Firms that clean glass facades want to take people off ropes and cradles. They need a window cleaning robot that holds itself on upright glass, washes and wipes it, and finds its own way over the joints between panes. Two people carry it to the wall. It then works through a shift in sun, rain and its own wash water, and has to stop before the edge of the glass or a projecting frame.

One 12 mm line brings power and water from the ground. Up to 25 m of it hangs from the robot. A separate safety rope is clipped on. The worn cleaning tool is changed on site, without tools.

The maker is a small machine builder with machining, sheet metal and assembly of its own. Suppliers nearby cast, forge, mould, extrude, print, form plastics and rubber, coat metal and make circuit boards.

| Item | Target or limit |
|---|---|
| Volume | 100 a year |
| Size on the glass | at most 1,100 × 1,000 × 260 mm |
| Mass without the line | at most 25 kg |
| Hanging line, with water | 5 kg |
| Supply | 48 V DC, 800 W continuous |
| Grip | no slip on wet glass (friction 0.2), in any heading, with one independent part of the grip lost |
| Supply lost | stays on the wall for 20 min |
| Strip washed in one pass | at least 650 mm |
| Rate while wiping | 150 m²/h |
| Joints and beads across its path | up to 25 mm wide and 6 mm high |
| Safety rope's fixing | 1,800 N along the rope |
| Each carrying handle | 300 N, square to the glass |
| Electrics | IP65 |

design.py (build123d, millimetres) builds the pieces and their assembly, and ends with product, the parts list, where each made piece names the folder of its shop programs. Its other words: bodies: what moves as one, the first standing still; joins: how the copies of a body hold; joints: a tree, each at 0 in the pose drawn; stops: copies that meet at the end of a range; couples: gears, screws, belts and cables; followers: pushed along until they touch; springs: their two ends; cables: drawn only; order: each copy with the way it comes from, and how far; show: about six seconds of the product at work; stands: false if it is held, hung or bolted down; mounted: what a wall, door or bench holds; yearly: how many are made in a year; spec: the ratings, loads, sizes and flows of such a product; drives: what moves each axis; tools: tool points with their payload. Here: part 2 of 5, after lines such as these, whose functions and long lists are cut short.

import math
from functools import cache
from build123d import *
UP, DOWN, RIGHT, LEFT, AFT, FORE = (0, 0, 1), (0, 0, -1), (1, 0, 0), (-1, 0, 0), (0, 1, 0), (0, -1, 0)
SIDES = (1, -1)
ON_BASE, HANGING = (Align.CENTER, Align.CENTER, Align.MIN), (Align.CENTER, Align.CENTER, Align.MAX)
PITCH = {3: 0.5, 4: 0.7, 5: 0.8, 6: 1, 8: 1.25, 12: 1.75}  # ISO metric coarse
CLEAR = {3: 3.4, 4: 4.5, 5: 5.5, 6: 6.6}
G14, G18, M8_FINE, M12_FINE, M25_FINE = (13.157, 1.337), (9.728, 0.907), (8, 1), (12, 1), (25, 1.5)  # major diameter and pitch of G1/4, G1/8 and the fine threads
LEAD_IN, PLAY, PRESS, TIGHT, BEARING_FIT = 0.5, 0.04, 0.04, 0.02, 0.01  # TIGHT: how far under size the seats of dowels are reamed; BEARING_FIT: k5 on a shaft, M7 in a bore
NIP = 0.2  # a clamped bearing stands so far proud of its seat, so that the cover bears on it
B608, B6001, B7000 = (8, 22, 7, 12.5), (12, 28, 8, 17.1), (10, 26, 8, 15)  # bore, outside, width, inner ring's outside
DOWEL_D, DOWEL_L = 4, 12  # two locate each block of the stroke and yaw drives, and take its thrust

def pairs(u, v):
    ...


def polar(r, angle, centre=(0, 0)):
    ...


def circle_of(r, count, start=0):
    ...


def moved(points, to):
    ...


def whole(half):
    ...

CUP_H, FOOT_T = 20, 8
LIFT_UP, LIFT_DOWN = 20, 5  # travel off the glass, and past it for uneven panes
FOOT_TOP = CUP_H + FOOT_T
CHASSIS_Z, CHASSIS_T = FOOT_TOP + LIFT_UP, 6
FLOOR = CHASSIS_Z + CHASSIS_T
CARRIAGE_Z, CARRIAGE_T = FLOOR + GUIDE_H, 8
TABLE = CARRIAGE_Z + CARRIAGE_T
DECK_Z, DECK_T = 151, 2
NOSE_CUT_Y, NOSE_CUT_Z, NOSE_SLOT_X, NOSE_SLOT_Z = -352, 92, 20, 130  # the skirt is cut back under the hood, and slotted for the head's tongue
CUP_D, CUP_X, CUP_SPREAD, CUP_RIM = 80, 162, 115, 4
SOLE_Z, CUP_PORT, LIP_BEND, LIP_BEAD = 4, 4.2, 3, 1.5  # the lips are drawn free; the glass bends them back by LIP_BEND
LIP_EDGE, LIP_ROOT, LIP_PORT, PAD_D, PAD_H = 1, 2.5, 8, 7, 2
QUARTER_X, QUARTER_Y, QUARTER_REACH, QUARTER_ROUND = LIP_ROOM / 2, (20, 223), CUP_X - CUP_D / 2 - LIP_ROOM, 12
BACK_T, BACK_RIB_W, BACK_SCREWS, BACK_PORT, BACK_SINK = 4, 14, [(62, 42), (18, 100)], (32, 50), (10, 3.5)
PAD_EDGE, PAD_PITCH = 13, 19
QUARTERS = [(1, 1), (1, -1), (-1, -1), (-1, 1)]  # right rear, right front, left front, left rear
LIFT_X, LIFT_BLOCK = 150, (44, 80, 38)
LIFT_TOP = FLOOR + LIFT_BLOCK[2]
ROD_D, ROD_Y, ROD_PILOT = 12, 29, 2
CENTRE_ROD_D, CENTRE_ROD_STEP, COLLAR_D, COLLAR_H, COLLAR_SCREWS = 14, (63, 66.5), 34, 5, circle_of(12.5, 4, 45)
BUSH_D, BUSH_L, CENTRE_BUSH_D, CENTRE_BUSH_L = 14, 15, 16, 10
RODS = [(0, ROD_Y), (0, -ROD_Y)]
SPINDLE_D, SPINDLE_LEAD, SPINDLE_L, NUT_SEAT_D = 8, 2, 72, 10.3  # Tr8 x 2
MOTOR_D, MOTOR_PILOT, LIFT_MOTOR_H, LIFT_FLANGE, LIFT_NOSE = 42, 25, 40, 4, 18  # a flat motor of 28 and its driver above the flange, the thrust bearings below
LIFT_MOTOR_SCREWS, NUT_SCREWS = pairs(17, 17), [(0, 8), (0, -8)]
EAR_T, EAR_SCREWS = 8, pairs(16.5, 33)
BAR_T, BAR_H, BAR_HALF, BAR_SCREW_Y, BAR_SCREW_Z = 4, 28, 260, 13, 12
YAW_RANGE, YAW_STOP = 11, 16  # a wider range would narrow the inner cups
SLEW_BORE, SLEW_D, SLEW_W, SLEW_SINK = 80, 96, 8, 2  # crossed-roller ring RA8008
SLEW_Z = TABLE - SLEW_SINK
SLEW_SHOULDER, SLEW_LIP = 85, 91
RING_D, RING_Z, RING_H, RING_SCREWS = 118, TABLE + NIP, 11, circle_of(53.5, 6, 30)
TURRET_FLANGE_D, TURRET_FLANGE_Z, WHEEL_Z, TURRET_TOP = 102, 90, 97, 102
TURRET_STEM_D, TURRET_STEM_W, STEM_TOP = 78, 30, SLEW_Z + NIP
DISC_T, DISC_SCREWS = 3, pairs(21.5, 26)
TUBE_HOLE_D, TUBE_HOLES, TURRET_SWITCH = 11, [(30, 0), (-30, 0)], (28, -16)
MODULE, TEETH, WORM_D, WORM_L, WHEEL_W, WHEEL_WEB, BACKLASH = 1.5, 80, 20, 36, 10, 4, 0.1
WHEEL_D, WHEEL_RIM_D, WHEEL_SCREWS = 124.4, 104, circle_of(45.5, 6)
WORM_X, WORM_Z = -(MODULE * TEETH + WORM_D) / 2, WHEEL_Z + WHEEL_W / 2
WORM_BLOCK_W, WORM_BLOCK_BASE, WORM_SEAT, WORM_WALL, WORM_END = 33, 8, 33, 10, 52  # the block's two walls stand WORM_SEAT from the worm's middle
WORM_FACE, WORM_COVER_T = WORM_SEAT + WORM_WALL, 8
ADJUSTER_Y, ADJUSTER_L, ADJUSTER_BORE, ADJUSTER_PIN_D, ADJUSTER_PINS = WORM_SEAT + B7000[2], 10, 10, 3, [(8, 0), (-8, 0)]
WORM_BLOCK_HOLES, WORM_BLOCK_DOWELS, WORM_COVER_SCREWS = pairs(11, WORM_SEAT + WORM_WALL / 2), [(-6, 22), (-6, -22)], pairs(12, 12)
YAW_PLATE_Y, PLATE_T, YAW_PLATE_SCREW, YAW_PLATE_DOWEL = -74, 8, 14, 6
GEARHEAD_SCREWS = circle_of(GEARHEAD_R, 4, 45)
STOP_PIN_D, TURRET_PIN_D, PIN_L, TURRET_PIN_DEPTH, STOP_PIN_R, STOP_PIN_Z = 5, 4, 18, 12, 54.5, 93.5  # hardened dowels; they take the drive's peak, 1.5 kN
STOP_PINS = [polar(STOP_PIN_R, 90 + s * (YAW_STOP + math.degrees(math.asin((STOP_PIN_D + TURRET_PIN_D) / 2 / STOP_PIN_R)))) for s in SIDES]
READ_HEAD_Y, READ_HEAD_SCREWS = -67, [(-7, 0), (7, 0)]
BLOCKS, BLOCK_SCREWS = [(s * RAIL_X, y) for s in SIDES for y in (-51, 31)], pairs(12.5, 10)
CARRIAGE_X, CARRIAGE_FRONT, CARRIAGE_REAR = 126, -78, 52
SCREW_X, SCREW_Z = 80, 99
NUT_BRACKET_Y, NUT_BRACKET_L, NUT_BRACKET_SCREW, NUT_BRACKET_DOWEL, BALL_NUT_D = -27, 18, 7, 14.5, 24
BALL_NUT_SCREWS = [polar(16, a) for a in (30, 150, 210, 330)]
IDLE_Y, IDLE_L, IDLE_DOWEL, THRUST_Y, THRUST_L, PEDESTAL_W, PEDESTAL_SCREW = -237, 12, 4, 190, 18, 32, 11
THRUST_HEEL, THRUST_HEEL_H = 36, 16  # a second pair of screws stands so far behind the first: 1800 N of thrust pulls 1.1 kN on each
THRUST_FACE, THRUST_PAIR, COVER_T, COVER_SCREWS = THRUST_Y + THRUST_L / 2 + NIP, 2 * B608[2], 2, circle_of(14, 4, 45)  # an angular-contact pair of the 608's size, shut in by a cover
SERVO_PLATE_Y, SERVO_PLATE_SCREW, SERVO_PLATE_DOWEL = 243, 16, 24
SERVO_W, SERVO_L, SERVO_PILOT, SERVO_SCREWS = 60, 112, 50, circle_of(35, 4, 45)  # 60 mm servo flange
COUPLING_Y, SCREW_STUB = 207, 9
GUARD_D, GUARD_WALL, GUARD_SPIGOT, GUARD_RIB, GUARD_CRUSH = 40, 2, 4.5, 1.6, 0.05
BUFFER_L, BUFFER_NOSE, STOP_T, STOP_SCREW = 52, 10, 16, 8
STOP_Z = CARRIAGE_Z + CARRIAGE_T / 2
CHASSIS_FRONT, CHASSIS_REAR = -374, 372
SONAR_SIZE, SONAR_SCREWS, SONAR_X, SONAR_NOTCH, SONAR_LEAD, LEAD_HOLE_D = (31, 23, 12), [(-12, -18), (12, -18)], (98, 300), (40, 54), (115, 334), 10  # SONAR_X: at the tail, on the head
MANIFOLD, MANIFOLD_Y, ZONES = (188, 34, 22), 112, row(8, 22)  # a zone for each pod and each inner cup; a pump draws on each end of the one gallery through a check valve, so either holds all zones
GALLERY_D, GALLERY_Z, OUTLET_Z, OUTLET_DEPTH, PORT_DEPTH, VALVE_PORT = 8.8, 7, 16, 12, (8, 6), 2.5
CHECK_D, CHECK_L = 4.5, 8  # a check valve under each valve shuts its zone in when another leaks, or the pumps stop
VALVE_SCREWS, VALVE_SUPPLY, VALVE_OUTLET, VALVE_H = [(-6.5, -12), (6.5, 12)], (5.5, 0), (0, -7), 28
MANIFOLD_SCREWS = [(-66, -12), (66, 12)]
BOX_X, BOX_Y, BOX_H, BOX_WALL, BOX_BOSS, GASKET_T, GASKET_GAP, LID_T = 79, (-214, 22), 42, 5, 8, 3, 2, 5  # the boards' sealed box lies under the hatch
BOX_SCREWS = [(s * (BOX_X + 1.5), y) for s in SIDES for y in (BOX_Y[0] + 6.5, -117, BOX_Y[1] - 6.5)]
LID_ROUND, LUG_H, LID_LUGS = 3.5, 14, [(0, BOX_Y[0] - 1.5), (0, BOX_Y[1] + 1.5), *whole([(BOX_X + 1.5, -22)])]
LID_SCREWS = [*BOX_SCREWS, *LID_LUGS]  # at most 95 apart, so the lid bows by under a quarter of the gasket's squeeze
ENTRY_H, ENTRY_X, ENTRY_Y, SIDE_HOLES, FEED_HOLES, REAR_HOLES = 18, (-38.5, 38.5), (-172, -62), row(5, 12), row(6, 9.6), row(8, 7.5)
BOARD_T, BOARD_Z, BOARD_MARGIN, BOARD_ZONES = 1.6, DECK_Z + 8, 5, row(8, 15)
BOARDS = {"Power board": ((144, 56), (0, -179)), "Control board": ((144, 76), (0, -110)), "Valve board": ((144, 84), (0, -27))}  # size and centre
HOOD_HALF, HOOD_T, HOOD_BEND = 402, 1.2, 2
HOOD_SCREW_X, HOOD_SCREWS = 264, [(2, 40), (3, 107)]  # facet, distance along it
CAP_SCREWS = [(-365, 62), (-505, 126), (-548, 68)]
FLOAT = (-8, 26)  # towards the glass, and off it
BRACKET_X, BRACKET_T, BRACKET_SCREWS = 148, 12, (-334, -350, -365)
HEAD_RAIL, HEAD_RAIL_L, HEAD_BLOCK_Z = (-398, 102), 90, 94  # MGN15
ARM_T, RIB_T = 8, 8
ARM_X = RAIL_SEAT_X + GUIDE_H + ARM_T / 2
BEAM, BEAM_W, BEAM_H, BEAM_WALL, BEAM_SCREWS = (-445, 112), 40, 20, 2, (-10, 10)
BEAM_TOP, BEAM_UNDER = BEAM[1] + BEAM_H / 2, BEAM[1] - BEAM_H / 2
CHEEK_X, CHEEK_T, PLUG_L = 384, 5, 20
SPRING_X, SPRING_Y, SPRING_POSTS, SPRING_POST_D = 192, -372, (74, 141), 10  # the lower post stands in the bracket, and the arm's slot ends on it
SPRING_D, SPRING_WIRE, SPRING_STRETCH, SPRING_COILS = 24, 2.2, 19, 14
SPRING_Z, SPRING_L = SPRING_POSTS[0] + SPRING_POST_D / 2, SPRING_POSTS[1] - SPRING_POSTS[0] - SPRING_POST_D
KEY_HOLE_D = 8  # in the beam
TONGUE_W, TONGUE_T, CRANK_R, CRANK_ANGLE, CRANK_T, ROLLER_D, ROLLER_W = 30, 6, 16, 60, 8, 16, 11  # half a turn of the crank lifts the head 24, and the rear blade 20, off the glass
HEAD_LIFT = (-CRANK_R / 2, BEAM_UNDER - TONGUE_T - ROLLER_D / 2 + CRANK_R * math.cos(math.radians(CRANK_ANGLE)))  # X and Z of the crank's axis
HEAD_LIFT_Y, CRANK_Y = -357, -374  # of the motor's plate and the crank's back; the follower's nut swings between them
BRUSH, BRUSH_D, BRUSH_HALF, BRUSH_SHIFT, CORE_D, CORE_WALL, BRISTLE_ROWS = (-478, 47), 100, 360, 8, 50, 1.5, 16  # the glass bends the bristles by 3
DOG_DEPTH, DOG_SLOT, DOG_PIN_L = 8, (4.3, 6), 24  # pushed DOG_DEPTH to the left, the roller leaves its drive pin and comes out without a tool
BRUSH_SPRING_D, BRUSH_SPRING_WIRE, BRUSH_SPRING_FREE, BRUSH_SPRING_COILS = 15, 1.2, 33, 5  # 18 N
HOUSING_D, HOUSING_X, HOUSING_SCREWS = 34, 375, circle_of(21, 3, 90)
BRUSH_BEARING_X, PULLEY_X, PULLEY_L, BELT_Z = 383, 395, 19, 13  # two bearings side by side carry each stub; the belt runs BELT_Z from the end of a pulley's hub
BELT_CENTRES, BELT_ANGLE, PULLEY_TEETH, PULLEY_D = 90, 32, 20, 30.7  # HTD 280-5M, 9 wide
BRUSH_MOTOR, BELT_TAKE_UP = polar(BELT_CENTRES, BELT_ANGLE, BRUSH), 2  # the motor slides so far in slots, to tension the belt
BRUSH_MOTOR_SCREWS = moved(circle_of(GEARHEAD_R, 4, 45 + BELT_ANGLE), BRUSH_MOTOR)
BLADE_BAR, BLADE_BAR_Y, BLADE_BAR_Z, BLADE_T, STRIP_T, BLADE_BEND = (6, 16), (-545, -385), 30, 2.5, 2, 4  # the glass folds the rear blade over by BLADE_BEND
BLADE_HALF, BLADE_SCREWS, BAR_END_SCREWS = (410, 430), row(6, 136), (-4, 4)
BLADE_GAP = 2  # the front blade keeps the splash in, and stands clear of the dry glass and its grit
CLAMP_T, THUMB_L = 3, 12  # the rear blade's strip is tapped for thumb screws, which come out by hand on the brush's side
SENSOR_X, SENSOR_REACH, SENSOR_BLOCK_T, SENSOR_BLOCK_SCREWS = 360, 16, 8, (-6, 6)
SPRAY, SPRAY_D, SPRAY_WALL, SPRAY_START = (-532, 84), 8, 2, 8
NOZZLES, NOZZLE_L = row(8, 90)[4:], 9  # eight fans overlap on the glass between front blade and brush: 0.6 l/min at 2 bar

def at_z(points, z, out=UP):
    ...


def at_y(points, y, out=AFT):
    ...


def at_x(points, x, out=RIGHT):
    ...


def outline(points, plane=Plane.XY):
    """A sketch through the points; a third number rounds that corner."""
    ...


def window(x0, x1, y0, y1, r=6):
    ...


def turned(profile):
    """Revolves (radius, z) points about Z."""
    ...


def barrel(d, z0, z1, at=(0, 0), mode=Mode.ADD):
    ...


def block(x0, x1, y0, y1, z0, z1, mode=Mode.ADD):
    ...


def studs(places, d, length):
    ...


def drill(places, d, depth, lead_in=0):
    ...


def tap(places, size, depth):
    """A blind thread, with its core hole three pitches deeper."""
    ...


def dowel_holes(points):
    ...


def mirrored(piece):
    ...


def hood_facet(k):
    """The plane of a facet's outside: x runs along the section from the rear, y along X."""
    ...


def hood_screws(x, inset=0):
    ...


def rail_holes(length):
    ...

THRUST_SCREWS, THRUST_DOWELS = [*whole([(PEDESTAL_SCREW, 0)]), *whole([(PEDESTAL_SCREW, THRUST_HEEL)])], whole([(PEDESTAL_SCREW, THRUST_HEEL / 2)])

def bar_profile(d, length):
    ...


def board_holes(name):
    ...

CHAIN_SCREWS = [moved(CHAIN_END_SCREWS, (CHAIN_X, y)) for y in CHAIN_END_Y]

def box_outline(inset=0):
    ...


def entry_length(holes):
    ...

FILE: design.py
def make_board_box():
    """Its foot is sealed to the deck, and its bosses stop the lid at the gasket's squeeze."""
    top = BOX_H + GASKET_GAP
    with BuildPart() as box:
        extrude(box_outline(), BOX_H)
        studs(at_z(BOX_SCREWS, 0), BOX_BOSS, top)
        studs(at_z(LID_LUGS, top - LUG_H), BOX_BOSS, LUG_H)
        extrude(box_outline(BOX_WALL), top, mode=Mode.SUBTRACT)
        side, rear = entry_length(SIDE_HOLES) / 2, entry_length(REAR_HOLES) / 2
        for y in ENTRY_Y:
            block(-BOX_X, BOX_X, y - side, y + side, BOX_H - ENTRY_H, top, Mode.SUBTRACT)
        for x in ENTRY_X:
            block(x - rear, x + rear, BOX_Y[1] - BOX_WALL, BOX_Y[1], BOX_H - ENTRY_H, top, Mode.SUBTRACT)
        drill(at_z(LID_SCREWS, top), 4, 8)
        drill(at_z(BOX_SCREWS, 0, DOWN), 2.7, 10)
    return box.part


def make_box_gasket():
    """Drawn free; the lid squeezes it by a third."""
    with BuildPart() as gasket:
        extrude(box_outline(), GASKET_T)
        extrude(box_outline(BOX_WALL), GASKET_T, mode=Mode.SUBTRACT)
        drill(at_z(LID_SCREWS, GASKET_T), BOX_BOSS, GASKET_T)
    return gasket.part


def make_box_lid():
    with BuildPart() as lid:
        with BuildSketch():
            add(box_outline())
            with Locations(*LID_SCREWS):
                Circle(BOX_BOSS / 2)
            offset(amount=LID_ROUND)
            offset(amount=-LID_ROUND)
        extrude(amount=LID_T)
        drill(at_z(LID_SCREWS, LID_T), CLEAR[3], LID_T)
    return lid.part


def make_manifold():
    """The gallery feeds the valves through their check valves; each valve opens into a passage to its flow fuse."""
    w, d, h = MANIFOLD
    supplies = at_z([(x + VALVE_SUPPLY[0], VALVE_SUPPLY[1]) for x in ZONES], h)
    with BuildPart() as manifold:
        Box(w, d, h, align=ON_BASE)
        drill(at_x([(0, GALLERY_Z)], w / 2), GALLERY_D, w)
        for s in SIDES:
            drill(at_x([(0, GALLERY_Z)], s * w / 2, (s, 0, 0)), G18[0], PORT_DEPTH[0])
        outlets = at_y([(x, OUTLET_Z) for x in ZONES], -d / 2, FORE)
        drill(outlets, 5 - PITCH[5], OUTLET_DEPTH)
        drill(outlets, 5, PORT_DEPTH[1])
        drill(supplies, VALVE_PORT, h - GALLERY_Z)
        drill(supplies, CHECK_D - TIGHT, CHECK_L)
        with Locations(*(place * Pos(0, 0, -CHECK_L) for place in supplies)):
            Cone(0, 2.15, 0.8, align=HANGING, mode=Mode.SUBTRACT)  # the drill's point
        drill(at_z([(x + VALVE_OUTLET[0], VALVE_OUTLET[1]) for x in ZONES], h), VALVE_PORT, h - OUTLET_Z)
        tap(at_z([p for x in ZONES for p in moved(VALVE_SCREWS, (x, 0))], h), 3, 7.5)
        tap(at_z(MANIFOLD_SCREWS, 0, DOWN), 4, 9.5)
    return manifold.part


def bare_board(name):
    (w, h), _ = BOARDS[name]
    with BuildPart() as board:
        Box(w, h, BOARD_T, align=ON_BASE)
        drill(at_z(board_holes(name), BOARD_T), 3.2, BOARD_T)
    return board.part


def make_power_board():
    return bare_board("Power board")


def make_control_board():
    return bare_board("Control board")


def make_valve_board():
    return bare_board("Valve board")


# ---------------------------------------------------------------- lifts, feet and cups

def make_lift_block():
    w, length, h = LIFT_BLOCK
    with BuildPart() as housing:
        extrude(window(-w / 2, w / 2, -length / 2, length / 2, 3), h)
        for sx, sy in pairs(1, 1):
            corner = [(10, w / 2, 5.5), (w, w / 2), (w, length), (10, length)]
            extrude(outline([(sx * p[0], sy * p[1], *p[2:]) for p in corner], Plane.XY.offset(EAR_T)), h, mode=Mode.SUBTRACT)
        drill(at_z([(0, 0)], h), MOTOR_PILOT, h, LEAD_IN)
        drill([*at_z(RODS, h), *at_z(RODS, 0, DOWN)], BUSH_D, h, LEAD_IN)
        drill(at_z(EAR_SCREWS, EAR_T), CLEAR[4], EAR_T)
        tap(at_z(LIFT_MOTOR_SCREWS, h), 3, 7.5)
        tap(at_x([(s * BAR_SCREW_Y, BAR_SCREW_Z) for s in SIDES], w / 2), 4, 7.5)
    return housing.part


POD_ROD = bar_profile(ROD_D - PLAY, LIFT_TOP + LIFT_DOWN - FOOT_TOP + ROD_PILOT)
CENTRE_ROD = [(COLLAR_D / 2 - LEAD_IN, CUP_H - COLLAR_H), (COLLAR_D / 2, CUP_H - COLLAR_H + LEAD_IN), (COLLAR_D / 2, CUP_H), ((CENTRE_ROD_D - PLAY) / 2 + 0.4, CUP_H), ((CENTRE_ROD_D - PLAY) / 2, CUP_H + 0.4),
              ((CENTRE_ROD_D - PLAY) / 2, CENTRE_ROD_STEP[0]), ((ROD_D - PLAY) / 2, CENTRE_ROD_STEP[1]), *bar_profile(ROD_D - PLAY, TURRET_TOP + LIFT_DOWN)[3:]]
FLANGE_SCREWS = [p for rod in RODS for p in moved(COLLAR_SCREWS, rod)]


def make_pod_rod():
    with BuildPart() as rod:
        turned(POD_ROD)
        tap(at_z([(0, 0)], 0, DOWN), 6, 10 + ROD_PILOT)
        tap(at_z([(0, 0)], POD_ROD[-1][1]), 5, 10.5)
    return rod.part


def make_centre_rod():
    """It passes up through the foot's reamed bore, and is solid where it bends. Heights are those off the glass."""
    with BuildPart() as rod:
        turned([(0, CUP_H - COLLAR_H), *CENTRE_ROD])
        drill(at_z(COLLAR_SCREWS, CUP_H), CLEAR[5], COLLAR_H)
        tap(at_z([(0, 0)], CENTRE_ROD[-1][1]), 5, 10.5)
    return rod.part


def lift_nut_holes():
    drill(at_z([(0, 0)], FOOT_T), NUT_SEAT_D, FOOT_T)
    drill(at_z(NUT_SCREWS, FOOT_T), CLEAR[3], FOOT_T)


def quartered(points):
    return [(sx * x, sy * y) for sx, sy in QUARTERS for x, y in points]


CUP_SCREWS, CENTRE_PORTS = quartered(BACK_SCREWS), quartered([BACK_PORT])
FOOT_CUPS = [(CUP_X - LIFT_X, s * CUP_SPREAD) for s in SIDES]


def make_pod_foot():
    x, y = FOOT_CUPS[0]
    end = [(12, 58, 30), (x + 11, y - 16, 30), (x + 11, y + 11, 10), (x - 11, y + 11, 10), (x - 11, y - 22, 30), (-12, 56, 30)]
    with BuildPart() as foot:
        extrude(outline([*end, *((u, -v, r) for u, v, r in end[::-1])]), FOOT_T)
        drill(at_z(FOOT_CUPS, FOOT_T), G14[0], FOOT_T)
        lift_nut_holes()
        drill(at_z(RODS, FOOT_T), CLEAR[6], FOOT_T)
        drill(at_z(RODS, FOOT_T), ROD_D, ROD_PILOT, LEAD_IN)
    return foot.part


def make_centre_foot():
    """The cups' tubes rise through its waist."""
    (x0, y0), (x1, y1) = BACK_SCREWS
    quarter = [(20, 8, 5), (40, 8, 10), (x0 + 15, y0 - 1, 9), (43, 68, 20), (x1 + 5, y1 + 9, 9)]
    with BuildPart() as foot:
        extrude(outline(whole([*((u, -v, r) for u, v, r in quarter[::-1]), *quarter])), FOOT_T)
        for s in SIDES:
            extrude(outline([(-32, s * 56, 5), (32, s * 56, 5), (0, s * 96, 5)][::s]), FOOT_T, mode=Mode.SUBTRACT)
        lift_nut_holes()
        drill(at_z(CUP_SCREWS, FOOT_T), CLEAR[5], FOOT_T)
        drill(at_z(CUP_SCREWS, FOOT_T), *BACK_SINK)
        drill(at_z(RODS, 0, DOWN), CENTRE_ROD_D, FOOT_T, LEAD_IN)
        drill(at_z(FLANGE_SCREWS, FOOT_T), 5, FOOT_T)
    return foot.part


BACK_R = CUP_D / 2 - CUP_RIM
CUP_PROFILE = [(BACK_R, SOLE_Z), (BACK_R, SOLE_Z + 1.5), (BACK_R - 1, SOLE_Z + 2.5), (13, 11), (11, 13), (11, CUP_H),
               (5.5, CUP_H), (5.5, CUP_H + 2.5), (G14[0] / 2, CUP_H + 2.5), (G14[0] / 2, FOOT_TOP - 1), (G14[0] / 2 - 1, FOOT_TOP)]  # from the sole round the dome to the G1/4 stud
# The lip's top from the port to the edge, and its underside back. A bead round the cup's rim takes the shear off the bond.
LIP_TOP = [(LIP_PORT / 2, SOLE_Z), (BACK_R, SOLE_Z), (BACK_R, SOLE_Z + LIP_BEAD), (BACK_R + LIP_BEAD, SOLE_Z + LIP_BEAD), (BACK_R + LIP_BEAD, LIP_ROOT), (CUP_D / 2, LIP_EDGE - LIP_BEND), (CUP_D / 2, -LIP_BEND)]
LIP_UNDER = [(CUP_D / 2 - LIP_EDGE, -LIP_BEND), (BACK_R - 0.5, PAD_H), (LIP_PORT / 2, PAD_H)]


def make_outer_cup():
    with BuildPart() as back:
        turned([(CUP_PORT / 2, SOLE_Z), *CUP_PROFILE, (CUP_PORT / 2, FOOT_TOP)])
        drill(at_z([(0, 0)], FOOT_TOP), 5, 7)
    return back.part


def make_outer_lip():
    """Two rings of pads bear on the glass and take the tipping load; air passes between them."""
    with BuildPart() as lip:
        turned([*LIP_TOP, *LIP_UNDER])
        studs(at_z(circle_of(25, 12) + circle_of(12, 6), 0), PAD_D, PAD_H)
    return lip.part


def quarter_side(y, inset):
    """The X of an inner cup's slanted side, which runs along the outer cups at full yaw."""
    return (QUARTER_REACH - inset - y * math.sin(math.radians(YAW_RANGE))) / math.cos(math.radians(YAW_RANGE))


def quarter_plan(inset, z):
    x, near, far, r = QUARTER_X + inset, QUARTER_Y[0] + inset, QUARTER_Y[1] - inset, QUARTER_ROUND - inset
    return outline([(x, near, r), (quarter_side(near, inset), near, r), (quarter_side(far, inset), far, r), (x, far, r)], Plane.XY.offset(z))


def spread(start, end):
    """Even steps of about the pads' pitch."""
    count = round((end - start) / PAD_PITCH)
    return [start + (end - start) * k / count for k in range(count + 1)]


@cache
def make_centre_cup():
    """A flat back with a rib, which is screwed under the foot."""
    start, end = map(Vector, BACK_SCREWS)
    with BuildPart() as back:
        extrude(quarter_plan(CUP_RIM, SOLE_Z), BACK_T)
        with BuildSketch(Plane.XY.offset(SOLE_Z)):
            SlotCenterPoint((start + end) / 2, end, BACK_RIB_W)
        extrude(amount=CUP_H - SOLE_Z)
        tap(at_z(BACK_SCREWS, CUP_H), 5, 9)
        drill(at_z([BACK_PORT], SOLE_Z + BACK_T), 5, BACK_T)
    return back.part


def quarter_skirt(inset, z0, step, z1, mode=Mode.ADD):
    """From z0 up to z1 it draws in by step all round."""
    extrude(quarter_plan(inset, z0), z1 - z0, taper=math.degrees(math.atan2(step, z1 - z0)), mode=mode)


@cache
def make_centre_lip():
    """It has the outer lip's section, and pads all over its sole."""
    pads = [(x, y) for y in spread(QUARTER_Y[0] + PAD_EDGE, QUARTER_Y[1] - PAD_EDGE) for x in spread(QUARTER_X + PAD_EDGE, quarter_side(y, PAD_EDGE))]
    with BuildPart() as lip:
        extrude(quarter_plan(0, -LIP_BEND), LIP_EDGE)
        quarter_skirt(0, LIP_EDGE - LIP_BEND, CUP_RIM - LIP_BEAD, LIP_ROOT)
        extrude(quarter_plan(CUP_RIM - LIP_BEAD, LIP_ROOT), SOLE_Z + LIP_BEAD - LIP_ROOT)
        extrude(quarter_plan(CUP_RIM, SOLE_Z), LIP_BEAD, mode=Mode.SUBTRACT)
        quarter_skirt(LIP_EDGE, -LIP_BEND, CUP_RIM + 0.5 - LIP_EDGE, PAD_H, Mode.SUBTRACT)
        studs(at_z([p for p in pads if math.dist(p, BACK_PORT) > LIP_PORT], 0), PAD_D, PAD_H)
        drill(at_z([BACK_PORT], SOLE_Z), LIP_PORT, SOLE_Z)
    return lip.part


def make_mirrored_centre_cup():
    return mirrored(make_centre_cup())


def make_mirrored_centre_lip():
    return mirrored(make_centre_lip())


# ---------------------------------------------------------------- carriage, yaw and stroke

CARRIAGE_SCREWS = [p for centre in BLOCKS for p in moved(BLOCK_SCREWS, centre)]
WORM_BLOCK_SCREWS = moved(WORM_BLOCK_HOLES, (WORM_X, 0))
YAW_PLATE_SCREWS = [(WORM_X + s * YAW_PLATE_SCREW, YAW_PLATE_Y) for s in SIDES]
NUT_BRACKET_SCREWS = [(SCREW_X + s * NUT_BRACKET_SCREW, NUT_BRACKET_Y) for s in SIDES]
CARRIAGE_DOWELS = [*moved(WORM_BLOCK_DOWELS, (WORM_X, 0)), *((x + s * k, y) for x, y, k in ((WORM_X, YAW_PLATE_Y, YAW_PLATE_DOWEL), (SCREW_X, NUT_BRACKET_Y, NUT_BRACKET_DOWEL)) for s in SIDES)]


def make_carriage():
    """Both faces are milled, so that the ball nut stands at the screw's height."""
    with BuildPart() as carriage:
        extrude(outline(whole([(CARRIAGE_X, CARRIAGE_FRONT, 4), (CARRIAGE_X, CARRIAGE_REAR, 4), (40, CARRIAGE_REAR, 20), (20, 62, 20)])), CARRIAGE_T)
        for x0, x1, y0, y1 in ((64, 117, -14, 12), (64, 90, 20, 34), (24, 60, -70, -52), (-90, -62, -14, 14), (-88, -40, -66, -48)):
            extrude(window(x0, x1, y0, y1, 5), CARRIAGE_T, mode=Mode.SUBTRACT)
        drill(at_z([(0, 0)], CARRIAGE_T), SLEW_LIP, CARRIAGE_T)
        drill(at_z([(0, 0)], CARRIAGE_T), SLEW_D, SLEW_SINK, LEAD_IN)
        for d, points in ((CLEAR[3], [*CARRIAGE_SCREWS, *moved(READ_HEAD_SCREWS, (0, READ_HEAD_Y))]), (3, CHAIN_SCREWS[0]), (DOWEL_D - TIGHT, CARRIAGE_DOWELS),
                          (CLEAR[4], [*RING_SCREWS, *WORM_BLOCK_SCREWS, *YAW_PLATE_SCREWS]), (CLEAR[5], NUT_BRACKET_SCREWS)):
            drill(at_z(points, CARRIAGE_T), d, CARRIAGE_T)
    return carriage.part


TURRET_PROFILE = [(TURRET_STEM_D / 2, CHASSIS_Z), (TURRET_STEM_D / 2, STEM_TOP), (SLEW_BORE / 2 - LEAD_IN, STEM_TOP), (SLEW_BORE / 2, STEM_TOP + LEAD_IN), (SLEW_BORE / 2, SLEW_Z + SLEW_W),
                  (SLEW_SHOULDER / 2, SLEW_Z + SLEW_W), (SLEW_SHOULDER / 2, TURRET_FLANGE_Z), (TURRET_FLANGE_D / 2, TURRET_FLANGE_Z), (TURRET_FLANGE_D / 2, WHEEL_Z),
                  ((SLEW_BORE - PLAY) / 2, WHEEL_Z), ((SLEW_BORE - PLAY) / 2, TURRET_TOP - LEAD_IN), ((SLEW_BORE - PLAY) / 2 - LEAD_IN, TURRET_TOP)]


def make_turret():
    """Guides the centre foot's rods, and carries the crossed-roller ring and the worm wheel. Heights are those off the glass."""
    through = TURRET_TOP - CHASSIS_Z
    with BuildPart() as turret:
        turned([(0, CHASSIS_Z), *TURRET_PROFILE, (0, TURRET_TOP)])
        for s in SIDES:
            block(*sorted((s * TURRET_STEM_W / 2, s * SLEW_BORE)), -SLEW_BORE, SLEW_BORE, CHASSIS_Z, STEM_TOP, Mode.SUBTRACT)
        drill(at_z([(0, 0)], TURRET_TOP), MOTOR_PILOT, through, LEAD_IN)
        drill(at_z(RODS, TURRET_TOP), BUSH_D, through, LEAD_IN)
        drill(at_z(RODS, CHASSIS_Z, DOWN), CENTRE_BUSH_D, through - BUSH_L, LEAD_IN)
        drill(at_z(TUBE_HOLES, TURRET_TOP), TUBE_HOLE_D, through)
        drill(at_z([TURRET_SWITCH], TURRET_TOP), M8_FINE[0], through)
        drill(at_z(WHEEL_SCREWS, WHEEL_Z), 4, WHEEL_Z - TURRET_FLANGE_Z)
        tap(at_z(LIFT_MOTOR_SCREWS, TURRET_TOP), 3, 7.5)
        tap(at_z(DISC_SCREWS, STEM_TOP, DOWN), 3, 8.5)
        drill(at_y([(0, STOP_PIN_Z)], TURRET_FLANGE_D / 2), TURRET_PIN_D - TIGHT, TURRET_PIN_DEPTH)
    return turret.part


def make_clamp_disc():
    with BuildPart() as disc:
        barrel(SLEW_SHOULDER + 1, 0, DISC_T)
        with BuildSketch():
            Circle(TURRET_STEM_D / 2 + 0.4)
            Rectangle(TURRET_STEM_W + 0.8, SLEW_BORE, mode=Mode.INTERSECT)
        extrude(amount=DISC_T, mode=Mode.SUBTRACT)
        for d, points in ((CLEAR[3], DISC_SCREWS), (14, TUBE_HOLES), (9, [TURRET_SWITCH])):
            drill(at_z(points, DISC_T), d, DISC_T)
    return disc.part


RING_BORE = [(SLEW_D / 2 + LEAD_IN, 0), (SLEW_D / 2, LEAD_IN), (SLEW_D / 2, SLEW_Z + SLEW_W - RING_Z), (SLEW_LIP / 2, SLEW_Z + SLEW_W - RING_Z), (SLEW_LIP / 2, RING_H)]


def make_bearing_ring():
    with BuildPart() as ring:
        turned([*RING_BORE, (RING_D / 2, RING_H), (RING_D / 2, 0)])
        drill(at_z(RING_SCREWS, RING_H), 4, RING_H)
        drill(at_z(STOP_PINS, RING_H), STOP_PIN_D - TIGHT, RING_H)
    return ring.part


WORM_LEAD, WORM_TIP, WORM_ROOT = math.pi * MODULE, WORM_D / 2 + MODULE, WORM_D / 2 - 1.25 * MODULE
FLAT_DEPTH, FLAT_L = 0.5, 10


def worm_gap(r):
    return WORM_LEAD / 2 + 0.05 + 2 * (r - WORM_D / 2) * math.tan(math.radians(20))


def wheel_flank(r, z, side):
    """The angle to which the worm's thread clears a gap of the wheel, at radius r and z above the worm's axis."""
    reach, angles = math.sqrt((WORM_TIP + 0.25 * MODULE) ** 2 - z * z), []
    for u in (reach - 0.1 * k for k in range(60)):
        along = side * (WORM_LEAD - worm_gap(math.hypot(u, z)) + BACKLASH) / 2 + WORM_LEAD * math.atan2(z, u) / math.tau
        if r > -WORM_X - u - 1e-6:
            out = math.sqrt(max(r * r - (WORM_X + u) ** 2, 0))
            angles += [math.atan2(s * out, -WORM_X - u) - (s * out - along) / (MODULE * TEETH / 2) for s in SIDES]
    return math.degrees(side * max(side * a for a in angles))


def wheel_section(z):
    root = -WORM_X - math.sqrt((WORM_TIP + 0.25 * MODULE) ** 2 - z * z)
    tip = min(WHEEL_D / 2, -WORM_X - math.sqrt((WORM_D / 2 - MODULE) ** 2 - z * z))
    radii, step, edges = (root, (root + tip) / 2, tip), 360 / TEETH, []
    fall, rise = ([(r, wheel_flank(max(r, root + 0.3), z, side)) for r in radii] for side in (-1, 1))
    for k in range(TEETH):
        gap = [(*polar(r, (k + 0.5) * step + a), WHEEL_W / 2 + z) for r, a in (*fall[::-1], *rise, (tip, step + fall[-1][1]))]
        edges += [Edge.make_three_point_arc(*gap[:3]), Edge.make_line(*gap[2:4]), Edge.make_three_point_arc(*gap[3:6]), Edge.make_line(*gap[5:])]
    return Wire(edges)


def make_worm_wheel():
    """Its throat wraps the worm, so the flanks meet along a line: 190 MPa at 60 N m and 220 at 80, where the bronze bears 425."""
    with BuildPart() as wheel:
        add(Solid.make_loft([wheel_section(z) for z in (-WHEEL_W / 2, 0, WHEEL_W / 2)]))
        barrel(WHEEL_RIM_D, WHEEL_WEB, WHEEL_W, mode=Mode.SUBTRACT)
        drill(at_z([(0, 0)], 0, DOWN), SLEW_BORE, WHEEL_W, LEAD_IN)
        drill(at_z(WHEEL_SCREWS, WHEEL_WEB), CLEAR[4], WHEEL_WEB)
    return wheel.part


def make_worm():
    over, seat, end = WORM_TIP + 0.3, B7000[0] / 2, WORM_SEAT + B7000[2]
    half = [(WORM_TIP, WORM_L / 2 - 3), (7, WORM_L / 2 + 1), (7, WORM_SEAT), (seat, WORM_SEAT), (seat, end - LEAD_IN), (seat - LEAD_IN, end)]
    gap = Face(Wire.make_polygon([(WORM_ROOT, 0, -worm_gap(WORM_ROOT) / 2), (over, 0, -worm_gap(over) / 2), (over, 0, worm_gap(over) / 2), (WORM_ROOT, 0, worm_gap(WORM_ROOT) / 2)]))
    groove = Solid.sweep(gap, Wire([Edge.make_helix(WORM_LEAD, WORM_LEAD, WORM_D / 2)]), is_frenet=True)
    with BuildPart() as worm:
        turned([(0, -end), *((r, -z) for r, z in half[::-1]), *half, (3.99, end), (3.99, WORM_END - LEAD_IN), (3.49, WORM_END), (0, WORM_END)])
        for turn in range(-5, 5):
            add(Pos(0, 0, turn * WORM_LEAD) * groove, mode=Mode.SUBTRACT)
        block(-4, 4, 4 - FLAT_DEPTH, 5, WORM_END - FLAT_L, WORM_END, Mode.SUBTRACT)
    return worm.part


WORM_BLOCK_RELIEF = -WORM_X - RING_D / 2 - 1  # room for the bearing ring


def make_worm_block():
    """One piece holds both bearings in line, and spreads the worm's 1.3 kN of thrust over 76 between its screws."""
    half, end, z = WORM_BLOCK_W / 2, WORM_SEAT + WORM_WALL, WORM_Z - TABLE
    side = [(half, end), (half, WORM_SEAT - 1), (WORM_BLOCK_RELIEF, WORM_SEAT - 13, 12)]
    with BuildPart() as housing:
        extrude(outline([(-half, end), *side, *((x, -y, *r) for x, y, *r in side[::-1]), (-half, -end)]), z + half)
        block(-half, half, -WORM_SEAT, WORM_SEAT, WORM_BLOCK_BASE, z + half, Mode.SUBTRACT)
        drill(at_y([(0, z)], end), B7000[1] - 4, 2 * end)
        drill(at_y([(0, z)], end), B7000[1], end + WORM_SEAT + B7000[2], LEAD_IN)  # H7: the outer rings slide
        tap(at_y(moved(WORM_COVER_SCREWS, (0, z)), end), 3, 7)
        tap(at_z(WORM_BLOCK_HOLES, 0, DOWN), 4, 7.2)
        drill(at_z(WORM_BLOCK_DOWELS, 0, DOWN), DOWEL_D - TIGHT, WORM_BLOCK_BASE)
    return housing.part

def make_worm_cover():
    """It seats on the worm block, clear of the bearing, and carries the adjuster and the set screw that locks it."""
    half = WORM_BLOCK_W / 2
    with BuildPart() as cover:
        extrude(window(-half, half, -half, half, 3), WORM_COVER_T)
        drill(at_z([(0, 0)], WORM_COVER_T), M25_FINE[0], WORM_COVER_T)
        drill(at_z(WORM_COVER_SCREWS, WORM_COVER_T), CLEAR[3], WORM_COVER_T)
        drill(at_y([(0, WORM_COVER_T / 2)], half), 4, half)
    return cover.part


ADJUSTER_OUTSIDE = [(M25_FINE[0] / 2 - 1, 0), (M25_FINE[0] / 2, 1), (M25_FINE[0] / 2, ADJUSTER_L)]
ADJUSTER_RECESS = [(10.5, 0), (9.5, 1), (ADJUSTER_BORE / 2, 1)]


def make_worm_adjuster():
    """It bears on the rear outer ring alone. A pin spanner turns it in to 0.3 N m, which takes up the end float and preloads the pair with about 60 N."""
    with BuildPart() as adjuster:
        turned([*ADJUSTER_OUTSIDE, (ADJUSTER_BORE / 2, ADJUSTER_L), *ADJUSTER_RECESS[::-1]])
        drill(at_z(ADJUSTER_PINS, ADJUSTER_L), ADJUSTER_PIN_D, 4)
    return adjuster.part


def make_grease_case():
    """Sealed into the worm block and packed with grease; its lips lie over both faces of the wheel's rim. Places are those on the carriage."""
    half, floor, bore, gap = WORM_SEAT - 0.1, TABLE + WORM_BLOCK_BASE, WORM_TIP + 1.5, 0.6
    with BuildPart() as case:
        extrude(outline([(WORM_X - bore - 2, floor), (WORM_X + WORM_BLOCK_RELIEF, floor), (WORM_X + bore + 2, WHEEL_Z - 2.5), (-40, WHEEL_Z - 2.5), (-40, WHEEL_Z + WHEEL_W + 2.5),
                         (WORM_X + bore + 2, WHEEL_Z + WHEEL_W + 2.5), (WORM_X + 7, WORM_Z + bore + 2), (WORM_X - bore - 2, WORM_Z + bore + 2, 12)], Plane.XZ), half, both=True)
        drill(at_y([(WORM_X, WORM_Z)], half), 2 * bore, 2 * half)
        for d, z0, z1 in ((WHEEL_D + 2 * gap, WHEEL_Z - gap, WHEEL_Z + WHEEL_W + gap), (WHEEL_RIM_D + 4, floor, DECK_Z), (RING_D + 2 * gap, floor, RING_Z + RING_H + gap)):
            barrel(d, z0, z1, mode=Mode.SUBTRACT)
    return case.part


def pedestal(width, axis_z, over, length):
    """An upright block with a bevelled top, for a bore along Y at axis_z."""
    bevel = width / 4
    extrude(outline(whole([(width / 2, 0), (width / 2, axis_z + over - bevel), (width / 2 - bevel, axis_z + over)]), Plane.XZ), length / 2, both=True)


def make_idle_block():
    """The ball screw's floating end: the bearing slides in a plain H7 bore, with 2.5 to spare either way."""
    with BuildPart() as housing:
        pedestal(PEDESTAL_W, SCREW_Z - FLOOR, PEDESTAL_W / 2, IDLE_L)
        drill(at_y([(0, SCREW_Z - FLOOR)], IDLE_L / 2), B608[1], IDLE_L, LEAD_IN)
        tap(at_z(whole([(PEDESTAL_SCREW, 0)]), 0, DOWN), 5, 11.5)
        dowel_holes(whole([(IDLE_DOWEL, 0)]))
    return housing.part


def make_thrust_block():
    half, heel, z = THRUST_L / 2, THRUST_HEEL + 6, SCREW_Z - FLOOR
    with BuildPart() as housing:
        extrude(outline([(-half, 0), (heel, 0), (heel, THRUST_HEEL_H), (half, THRUST_HEEL_H, 8), (half, z + PEDESTAL_W / 2), (-half, z + PEDESTAL_W / 2)], Plane.YZ), PEDESTAL_W / 2, both=True)
        drill(at_y([(0, z)], half), B608[1] - 4, THRUST_L)
        drill(at_y([(0, z)], half), B608[1] - BEARING_FIT, THRUST_PAIR - NIP, LEAD_IN)
        tap(at_y(moved(COVER_SCREWS, (0, z)), half), 3, 7)
        tap(at_z(THRUST_SCREWS, 0, DOWN), 5, 11.5)
        dowel_holes(THRUST_DOWELS)
    return housing.part


def make_thrust_cover():
    with BuildPart() as cover:
        barrel(PEDESTAL_W + 3, 0, COVER_T)
        block(-PEDESTAL_W / 2, PEDESTAL_W / 2, -PEDESTAL_W / 2, PEDESTAL_W / 2, 0, COVER_T, Mode.INTERSECT)
        drill(at_z([(0, 0)], COVER_T), B608[1] - 4, COVER_T)
        drill(at_z(COVER_SCREWS, COVER_T), CLEAR[3], COVER_T)
    return cover.part


def motor_plate(width, axis_z, pilot, holes, d, spread, dowel=None):
    with BuildPart() as plate:
        extrude(outline(whole([(width / 2, 0), (width / 2, axis_z + width / 2, 4)]), Plane.XZ), PLATE_T / 2, both=True)
        drill(at_y([(0, axis_z)], PLATE_T / 2), pilot, PLATE_T, LEAD_IN)
        drill(at_y(moved(holes, (0, axis_z)), PLATE_T / 2), d, PLATE_T)
        tap(at_z(whole([(spread, 0)]), 0, DOWN), 4, 7.2)
        if dowel:
            dowel_holes(whole([(dowel, 0)]))
    return plate.part


def make_yaw_motor_plate():
    return motor_plate(MOTOR_D, WORM_Z - TABLE, MOTOR_PILOT, GEARHEAD_SCREWS, CLEAR[3], YAW_PLATE_SCREW, YAW_PLATE_DOWEL)


def make_head_lift_plate():
    return motor_plate(MOTOR_D, HEAD_LIFT[1] - FLOOR, MOTOR_PILOT, GEARHEAD_SCREWS, CLEAR[3], YAW_PLATE_SCREW)


def make_servo_plate():
    return motor_plate(SERVO_W, SCREW_Z - FLOOR, SERVO_PILOT, SERVO_SCREWS, 4, SERVO_PLATE_SCREW, SERVO_PLATE_DOWEL)


def make_coupling_guard():
    """Keeps fingers off the servo's coupling. Six ribs grip in the servo plate, the thrust block shuts it in, and a key reaches the set screws through two holes."""
    start, plate, spigot = THRUST_Y + THRUST_L / 2 + 0.5, SERVO_PLATE_Y - PLATE_T / 2, SERVO_PILOT / 2 - 0.3
    with BuildPart() as guard:
        turned([(GUARD_D / 2 - GUARD_WALL, start), (GUARD_D / 2, start), (GUARD_D / 2, plate - GUARD_WALL), (spigot + 2.5, plate - GUARD_WALL), (spigot + 2.5, plate), (spigot, plate),
                (spigot, plate + GUARD_SPIGOT), (spigot - GUARD_WALL, plate + GUARD_SPIGOT), (spigot - GUARD_WALL, plate), (GUARD_D / 2 - GUARD_WALL, plate)])
        studs(at_z(circle_of((SERVO_PILOT - GUARD_RIB) / 2 + GUARD_CRUSH, 6), plate), GUARD_RIB, GUARD_SPIGOT - 1)
        drill(at_y([(0, COUPLING_Y + z) for z in (SET_SCREW_Z, SERVO_COUPLING[1] - SET_SCREW_Z)], GUARD_D / 2), 5, 2 * GUARD_WALL)
    return guard.part


def make_nut_bracket():
    z = SCREW_Z - TABLE
    with BuildPart() as bracket:
        pedestal(38, z, 17, NUT_BRACKET_L)
        drill(at_y([(0, z)], -NUT_BRACKET_L / 2, FORE), BALL_NUT_D, NUT_BRACKET_L, LEAD_IN)
        tap(at_y(moved(BALL_NUT_SCREWS, (0, z)), -NUT_BRACKET_L / 2, FORE), 4, 11.5)
        drill(at_z(whole([(NUT_BRACKET_SCREW, 0)]), 0, DOWN), 5, z - 6)
        dowel_holes(whole([(NUT_BRACKET_DOWEL, 0)]))
    return bracket.part


def make_end_stop():
    z = STOP_Z - FLOOR
    with BuildPart() as stop:
        extrude(outline(whole([(14, 0), (14, z + 11, 6)]), Plane.XZ), STOP_T / 2, both=True)
        drill(at_y([(0, z)], STOP_T / 2), M12_FINE[0], STOP_T)
        tap(at_z(whole([(STOP_SCREW, 0)]), 0, DOWN), 5, 11.5)
    return stop.part


# ---------------------------------------------------------------- head, under its hood

BEAM_BOLTS = [BEAM[0] + k for k in BEAM_SCREWS]
HEAD_RAIL_SCREWS = [(HEAD_RAIL[0], HEAD_RAIL[1] + z) for z in rail_holes(HEAD_RAIL_L)]
HEAD_BLOCK_SCREWS = moved(BLOCK_SCREWS, (HEAD_RAIL[0], HEAD_BLOCK_Z))
FLOAT_SLOT = [SPRING_POSTS[0] - z for z in FLOAT[::-1]]


def make_head_bracket():
    """It reaches out under the shell and over the lifted rear blade, and carries a rail."""
    y, (low, high), heel = HEAD_RAIL[0], (HEAD_RAIL[1] + s * HEAD_RAIL_L / 2 for s in (-1, 1)), BRACKET_SCREWS[0] + 8
    blade, skirt_z = BLADE_BAR_Z + BLADE_BAR[1] / 2 + FLOAT[1] + 2, NOSE_CUT_Z - 3
    with BuildPart() as bracket:
        extrude(outline([(heel, FLOOR), (heel, FLOOR + 16, 4), (-344, FLOOR + 16, 6), (-360, skirt_z, 4), (-376, skirt_z, 3), (y + 9, high, 2), (y - 9, high, 2), (y - 9, low, 2), (y + 8, low),
                         (y + 8, blade, 2), (CHASSIS_FRONT + 1, blade, 2), (CHASSIS_FRONT + 1, FLOOR)], Plane.YZ), BRACKET_T / 2, both=True)
        drill(at_x(HEAD_RAIL_SCREWS, BRACKET_T / 2), 3, BRACKET_T)
        drill(at_x([(SPRING_Y, SPRING_POSTS[0])], BRACKET_T / 2), 6, BRACKET_T)
        tap(at_z([(0, k) for k in BRACKET_SCREWS], FLOOR, DOWN), 5, 11.5)
    return bracket.part


def make_head_arm():
    front, rear, r = BEAM[0] - BEAM_W / 2, BEAM[0] + BEAM_W / 2 + 1, SPRING_POST_D / 2
    with BuildPart() as arm:
        extrude(outline([(front, BEAM_TOP), (rear, BEAM_TOP), (HEAD_RAIL[0] - 19, HEAD_BLOCK_Z - 16, 4), (SPRING_Y - 9.5, HEAD_BLOCK_Z - 16, 3), (SPRING_Y - 9.5, FLOAT_SLOT[0] - 9, 8),
                         (SPRING_Y + 9.5, FLOAT_SLOT[0] - 9, 8), (SPRING_Y + 9.5, SPRING_POSTS[1] + 7, 8), (front, BEAM_TOP + 14, 5)], Plane.YZ), ARM_T / 2, both=True)
        extrude(Plane.YZ * window(SPRING_Y - r - 0.5, SPRING_Y + r + 0.5, FLOAT_SLOT[0] - r, FLOAT_SLOT[1] + r, r - 1), ARM_T / 2, both=True, mode=Mode.SUBTRACT)
        extrude(Plane.YZ * window(-412, -378, 112, 132, 5), ARM_T / 2, both=True, mode=Mode.SUBTRACT)
        drill(at_x(HEAD_BLOCK_SCREWS, ARM_T / 2), CLEAR[3], ARM_T)
        drill(at_x([(SPRING_Y, SPRING_POSTS[1])], ARM_T / 2), 6, ARM_T)
        tap(at_z([(0, k) for k in BEAM_BOLTS], BEAM_TOP, DOWN), 4, 9.5)
    return arm.part


def make_head_tongue():
    """It reaches in through the shell's nose and lies over the crank's roller."""
    with BuildPart() as tongue:
        extrude(window(-TONGUE_W / 2, TONGUE_W / 2, BEAM_BOLTS[0] - 6, CRANK_Y - CRANK_T - 1, 3), TONGUE_T)
        drill(at_z([(0, y) for y in BEAM_BOLTS], TONGUE_T), 4, TONGUE_T)
    return tongue.part


def make_head_crank():
    with BuildPart() as crank:
        with BuildSketch():
            Circle(10)
            with Locations((CRANK_R, 0)):
                Circle(7)
            with Locations((CRANK_R / 2, 0)):
                Rectangle(CRANK_R, 14)
        extrude(amount=CRANK_T)
        drill(at_z([(0, 0)], CRANK_T), 8, CRANK_T, LEAD_IN)
        drill(at_z([(CRANK_R, 0)], CRANK_T), 6, CRANK_T)  # H7, for the KR16's plain shank
        drill(at_y([(0, CRANK_T / 2)], 10), 4, 10)
    return crank.part


def make_hood_rib():
    pad = lambda k, s: tuple(hood_facet(k).from_local_coords((s, 0, -HOOD_T)))[1:]
    (rear, a), (front, b) = HOOD_SCREWS
    with BuildPart() as rib:
        extrude(outline([(BEAM[0] - BEAM_W / 2, BEAM_TOP), (BEAM[0] + BEAM_W / 2, BEAM_TOP), (-390, 148, 3), pad(rear, a - 7), pad(rear, a + 7), (-432, 138, 12), (-466, 138, 12), (-508, 146, 4),
                         pad(front, b - 7), pad(front, b + 7), (-526, 136, 4)], Plane.YZ), RIB_T / 2, both=True)
        tap(hood_screws(0, HOOD_T), 3, 8)
        tap(at_z([(0, k) for k in BEAM_BOLTS], BEAM_TOP, DOWN), 4, 9.5)
    return rib.part


BEAM_HOLES = [(s * x, k) for s in SIDES for x in (ARM_X, HOOD_SCREW_X) for k in BEAM_SCREWS]
TONGUE_HOLES, PLUG_X = [(0, k) for k in BEAM_SCREWS], CHEEK_X - PLUG_L / 2


def make_head_beam():
    with BuildPart() as beam:
        Box(2 * CHEEK_X, BEAM_W, BEAM_H)
        Box(2 * CHEEK_X, BEAM_W - 2 * BEAM_WALL, BEAM_H - 2 * BEAM_WALL, mode=Mode.SUBTRACT)
        drill(at_z(BEAM_HOLES, BEAM_H / 2), CLEAR[4], BEAM_WALL)
        drill(at_z(BEAM_HOLES, -BEAM_H / 2, DOWN), KEY_HOLE_D, BEAM_WALL)  # the screws' heads pass the lower wall
        drill(at_z(whole([(PLUG_X, 0)]), BEAM_H / 2), CLEAR[4], BEAM_WALL)
        drill(at_z(TONGUE_HOLES, BEAM_H / 2), KEY_HOLE_D, BEAM_WALL)
        drill(at_z(TONGUE_HOLES, -BEAM_H / 2, DOWN), CLEAR[4], BEAM_WALL)
    return beam.part


def make_beam_plug():
    w, h = BEAM_W / 2 - BEAM_WALL - 0.1, BEAM_H / 2 - BEAM_WALL
    with BuildPart() as plug:
        extrude(outline([(w, h, 2), (-w, h, 2), (-w, 0.2 - h, 2), (w, 0.2 - h, 2)], Plane.YZ), PLUG_L / 2, both=True)
        drill(at_x([(k, 0) for k in BEAM_SCREWS], PLUG_L / 2), 5, PLUG_L)
        drill(at_z([(0, 0)], h), 4, 2 * h)
    return plug.part


BLADE_BAR_BOLTS = [(y, BLADE_BAR_Z + k) for y in BLADE_BAR_Y for k in BAR_END_SCREWS]


def make_head_cheek():
    with BuildPart() as cheek:
        extrude(outline([(-378, 19, 4), (-355, 60, 8), (-380, 116, 8), (-428, 122, 20), (-512, 136, 10), (-558, 68, 10), (-552, 19, 4)], Plane.YZ), CHEEK_T)
        for shape in ([(-446, 28, 4), (-396, 28, 4), (-384, 58, 4), (-446, 84, 4)], [(-524, 92, 4), (-466, 84, 4), (-472, 116, 4), (-508, 116, 4)], [(-536, 28, 4), (-510, 28, 4), (-510, 74, 4), (-536, 66, 4)]):
            extrude(outline(shape, Plane.YZ), CHEEK_T, mode=Mode.SUBTRACT)
        with BuildSketch(Plane.YZ):
            for d, points in ((MOTOR_PILOT + 0.2, [BRUSH_MOTOR]), (CLEAR[3], BRUSH_MOTOR_SCREWS)):
                with Locations(*points):
                    SlotCenterToCenter(BELT_TAKE_UP, d, rotation=BELT_ANGLE)
        extrude(amount=CHEEK_T, mode=Mode.SUBTRACT)
        for d, points in ((HOUSING_D, [BRUSH]), (3, moved(HOUSING_SCREWS, BRUSH)), (CLEAR[3], BLADE_BAR_BOLTS),
                          (4, CAP_SCREWS), (CLEAR[5], [*((y, BEAM[1]) for y in BEAM_BOLTS), SPRAY])):
            drill(at_x(points, CHEEK_T), d, CHEEK_T)
    return cheek.part


# The round pieces of the brush lie along Z, with the heights that they have along X from the middle of the head, or of the roller.
HOUSING_FLANGE, BEARING_END = CHEEK_X + CHEEK_T + 5, BRUSH_BEARING_X + 2 * B6001[2]
HOUSING_END = BEARING_END + 2
HOUSING_OUTSIDE = [((HOUSING_D - PLAY) / 2 - LEAD_IN, HOUSING_X), ((HOUSING_D - PLAY) / 2, HOUSING_X + LEAD_IN), ((HOUSING_D - PLAY) / 2, CHEEK_X + CHEEK_T), (25, CHEEK_X + CHEEK_T), (25, HOUSING_FLANGE)]
HOUSING_BOSS = [(HOUSING_D / 2, HOUSING_FLANGE), (HOUSING_D / 2, HOUSING_END - LEAD_IN), (HOUSING_D / 2 - LEAD_IN, HOUSING_END)]
HOUSING_SEAT = (B6001[1] - BEARING_FIT) / 2
HOUSING_BORE = [(HOUSING_SEAT + LEAD_IN, HOUSING_X), (HOUSING_SEAT, HOUSING_X + LEAD_IN), (HOUSING_SEAT, BEARING_END), (11.5, BEARING_END), (11.5, HOUSING_END)]
HUB_R, HUB_START, HUB_END = CORE_D / 2 - CORE_WALL - 0.05, BRUSH_HALF - 14, BRUSH_HALF + 3
HUB_OUTSIDE = [(HUB_R - 1, HUB_START), (HUB_R, HUB_START + 1), (HUB_R, BRUSH_HALF), (CORE_D / 2 + 2, BRUSH_HALF), (CORE_D / 2 + 2, HUB_END)]
STUB_END, DRIVE_FACE, IDLE_FACE = PULLEY_X + 2 * BELT_Z, HUB_END + BRUSH_SHIFT, HUB_END - BRUSH_SHIFT
DOG_PIN_X, IDLE_NECK = DRIVE_FACE - DOG_DEPTH + 4.5, (IDLE_FACE - 4, IDLE_FACE + DOG_DEPTH + 2, 9)  # the neck, from, to and across, lets the roller tilt as it comes out


def make_brush_housing():
    with BuildPart() as housing:
        turned([*HOUSING_OUTSIDE, *HOUSING_BOSS, *HOUSING_BORE[::-1]])
        drill(at_z(HOUSING_SCREWS, HOUSING_FLANGE), CLEAR[3], 5)
    return housing.part


def make_brush_core():
    with BuildPart() as core:
        barrel(CORE_D, -BRUSH_HALF, BRUSH_HALF)
        barrel(CORE_D - 2 * CORE_WALL, -BRUSH_HALF, BRUSH_HALF, mode=Mode.SUBTRACT)
    return core.part


def make_brush_hub():
    with BuildPart() as hub:
        turned([(0, HUB_START), *HUB_OUTSIDE, (0, HUB_END)])
        drill(at_z([(0, 0)], HUB_END), B6001[0], HUB_END - HUB_START, LEAD_IN)
        block(-DOG_SLOT[0] / 2, DOG_SLOT[0] / 2, -CORE_D, CORE_D, HUB_END - DOG_SLOT[1], HUB_END, Mode.SUBTRACT)
    return hub.part


def stub_profile(driven):
    """The roller's hub slides on it, so the two bearings don't work against each other."""
    pilot, seat = B6001[0] / 2 - 0.05, (B6001[0] + BEARING_FIT) / 2
    start, collar = (DRIVE_FACE - DOG_DEPTH, DRIVE_FACE) if driven else (IDLE_NECK[0] - 3, HOUSING_X)
    pulley_end = [(3.99, BEARING_END + 1), (3.99, STUB_END - LEAD_IN), (3.49, STUB_END)]
    return [(pilot - 1, start), (pilot, start + 1), (pilot, collar), (7.5, collar), (7.5, BRUSH_BEARING_X - LEAD_IN), (7, BRUSH_BEARING_X), (seat, BRUSH_BEARING_X),
            (seat, BEARING_END + 1 - LEAD_IN), (seat - LEAD_IN, BEARING_END + 1), *(pulley_end if driven else [])]


def stub_shaft(driven):
    profile = stub_profile(driven)
    with BuildPart() as stub:
        turned([(0, profile[0][1]), *profile, (0, profile[-1][1])])
        if driven:
            block(-4, 4, 4 - FLAT_DEPTH, 5, STUB_END - FLAT_L, STUB_END, Mode.SUBTRACT)
            drill(at_y([(0, DOG_PIN_X)], B6001[0] / 2), DOWEL_D - TIGHT, B6001[0])
        else:
            barrel(B6001[0], *IDLE_NECK[:2], mode=Mode.SUBTRACT)
            barrel(IDLE_NECK[2], *IDLE_NECK[:2])
    return stub.part


def make_drive_stub():
    return stub_shaft(True)


def make_idle_stub():
    return stub_shaft(False)


def blade_bar(hole):
    t, h = BLADE_BAR
    with BuildPart() as bar:
        Box(2 * CHEEK_X, t, h)
        drill(at_y([(x, 0) for x in BLADE_SCREWS], t / 2), hole, t)
        for s in SIDES:
            tap(at_x([(0, k) for k in BAR_END_SCREWS], s * CHEEK_X, (s, 0, 0)), 3, 8.5)
            tap(at_z([(s * SENSOR_X + k, 0) for k in SENSOR_BLOCK_SCREWS], h / 2), 3, 7.5)
            tap(at_z([(s * SONAR_X[1] + k, 0) for k, _ in SONAR_SCREWS], h / 2), 3, 7.5)
    return bar.part


def make_blade_bar():
    return blade_bar(3)


def make_rear_bar():
    """The thumb screws pass through it."""
    return blade_bar(CLEAR[3])


def blade(half, edge):
    """Its ends reach out under the cheeks and caps."""
    with BuildPart() as rubber:
        extrude(outline(whole([(half, edge), (half, 10), (half - 7, 17), (CHEEK_X - 2, 17, 2), (CHEEK_X - 2, BLADE_BAR_Z + 7)])), BLADE_T)
        drill(at_z([(x, BLADE_BAR_Z) for x in BLADE_SCREWS], BLADE_T), CLEAR[3], BLADE_T)
    return rubber.part


def make_front_blade():
    return blade(BLADE_HALF[0], BLADE_GAP)


def make_rear_blade():
    return blade(BLADE_HALF[1], -BLADE_BEND)


def blade_strip(t, hole):
    with BuildPart() as strip:
        extrude(window(4 - CHEEK_X, CHEEK_X - 4, BLADE_BAR_Z - 9, BLADE_BAR_Z + 7, 2), t)
        drill(at_z([(x, BLADE_BAR_Z) for x in BLADE_SCREWS], t), hole, t)
    return strip.part


def make_blade_strip():
    return blade_strip(STRIP_T, CLEAR[3])


def make_rear_strip():
    return blade_strip(CLAMP_T, 3)


def make_sensor_block():
    with BuildPart() as holder:
        extrude(window(-10, 10, -SENSOR_REACH - 8, 4, 3), SENSOR_BLOCK_T)
        drill(at_z([(k, 0) for k in SENSOR_BLOCK_SCREWS], SENSOR_BLOCK_T), CLEAR[3], SENSOR_BLOCK_T)
        drill(at_z([(0, -SENSOR_REACH)], SENSOR_BLOCK_T), M8_FINE[0], SENSOR_BLOCK_T)
    return holder.part


def make_spray_tube():
    """The screw that holds its outer end goes in with thread sealant, and shuts it."""
    with BuildPart() as tube:
        studs(at_x([(0, 0)], SPRAY_START), SPRAY_D, CHEEK_X - SPRAY_START)
        drill(at_x([(0, 0)], CHEEK_X), SPRAY_D - 2 * SPRAY_WALL, CHEEK_X)
        tap(at_x([(0, 0)], CHEEK_X), 5, 9)
        drill(at_z([(x, 0) for x in NOZZLES], -SPRAY_D / 2, DOWN), 4, SPRAY_D / 2)
    return tube.part


def coil(d, wire, length):
    with BuildPart() as spring:
        barrel(d, 0, length)
        barrel(d - 2 * wire, 0, length, mode=Mode.SUBTRACT)
    return spring.part


def make_head_spring():
    return coil(SPRING_D, SPRING_WIRE, SPRING_L)


def make_brush_spring():
    return coil(BRUSH_SPRING_D, BRUSH_SPRING_WIRE, HOUSING_X - IDLE_FACE)


# ---------------------------------------------------------------- standard parts

def shank(d, length):
    return [(0, -length), (0.38 * d, -length), (d / 2, 0.12 * d - length), (d / 2, 0)]
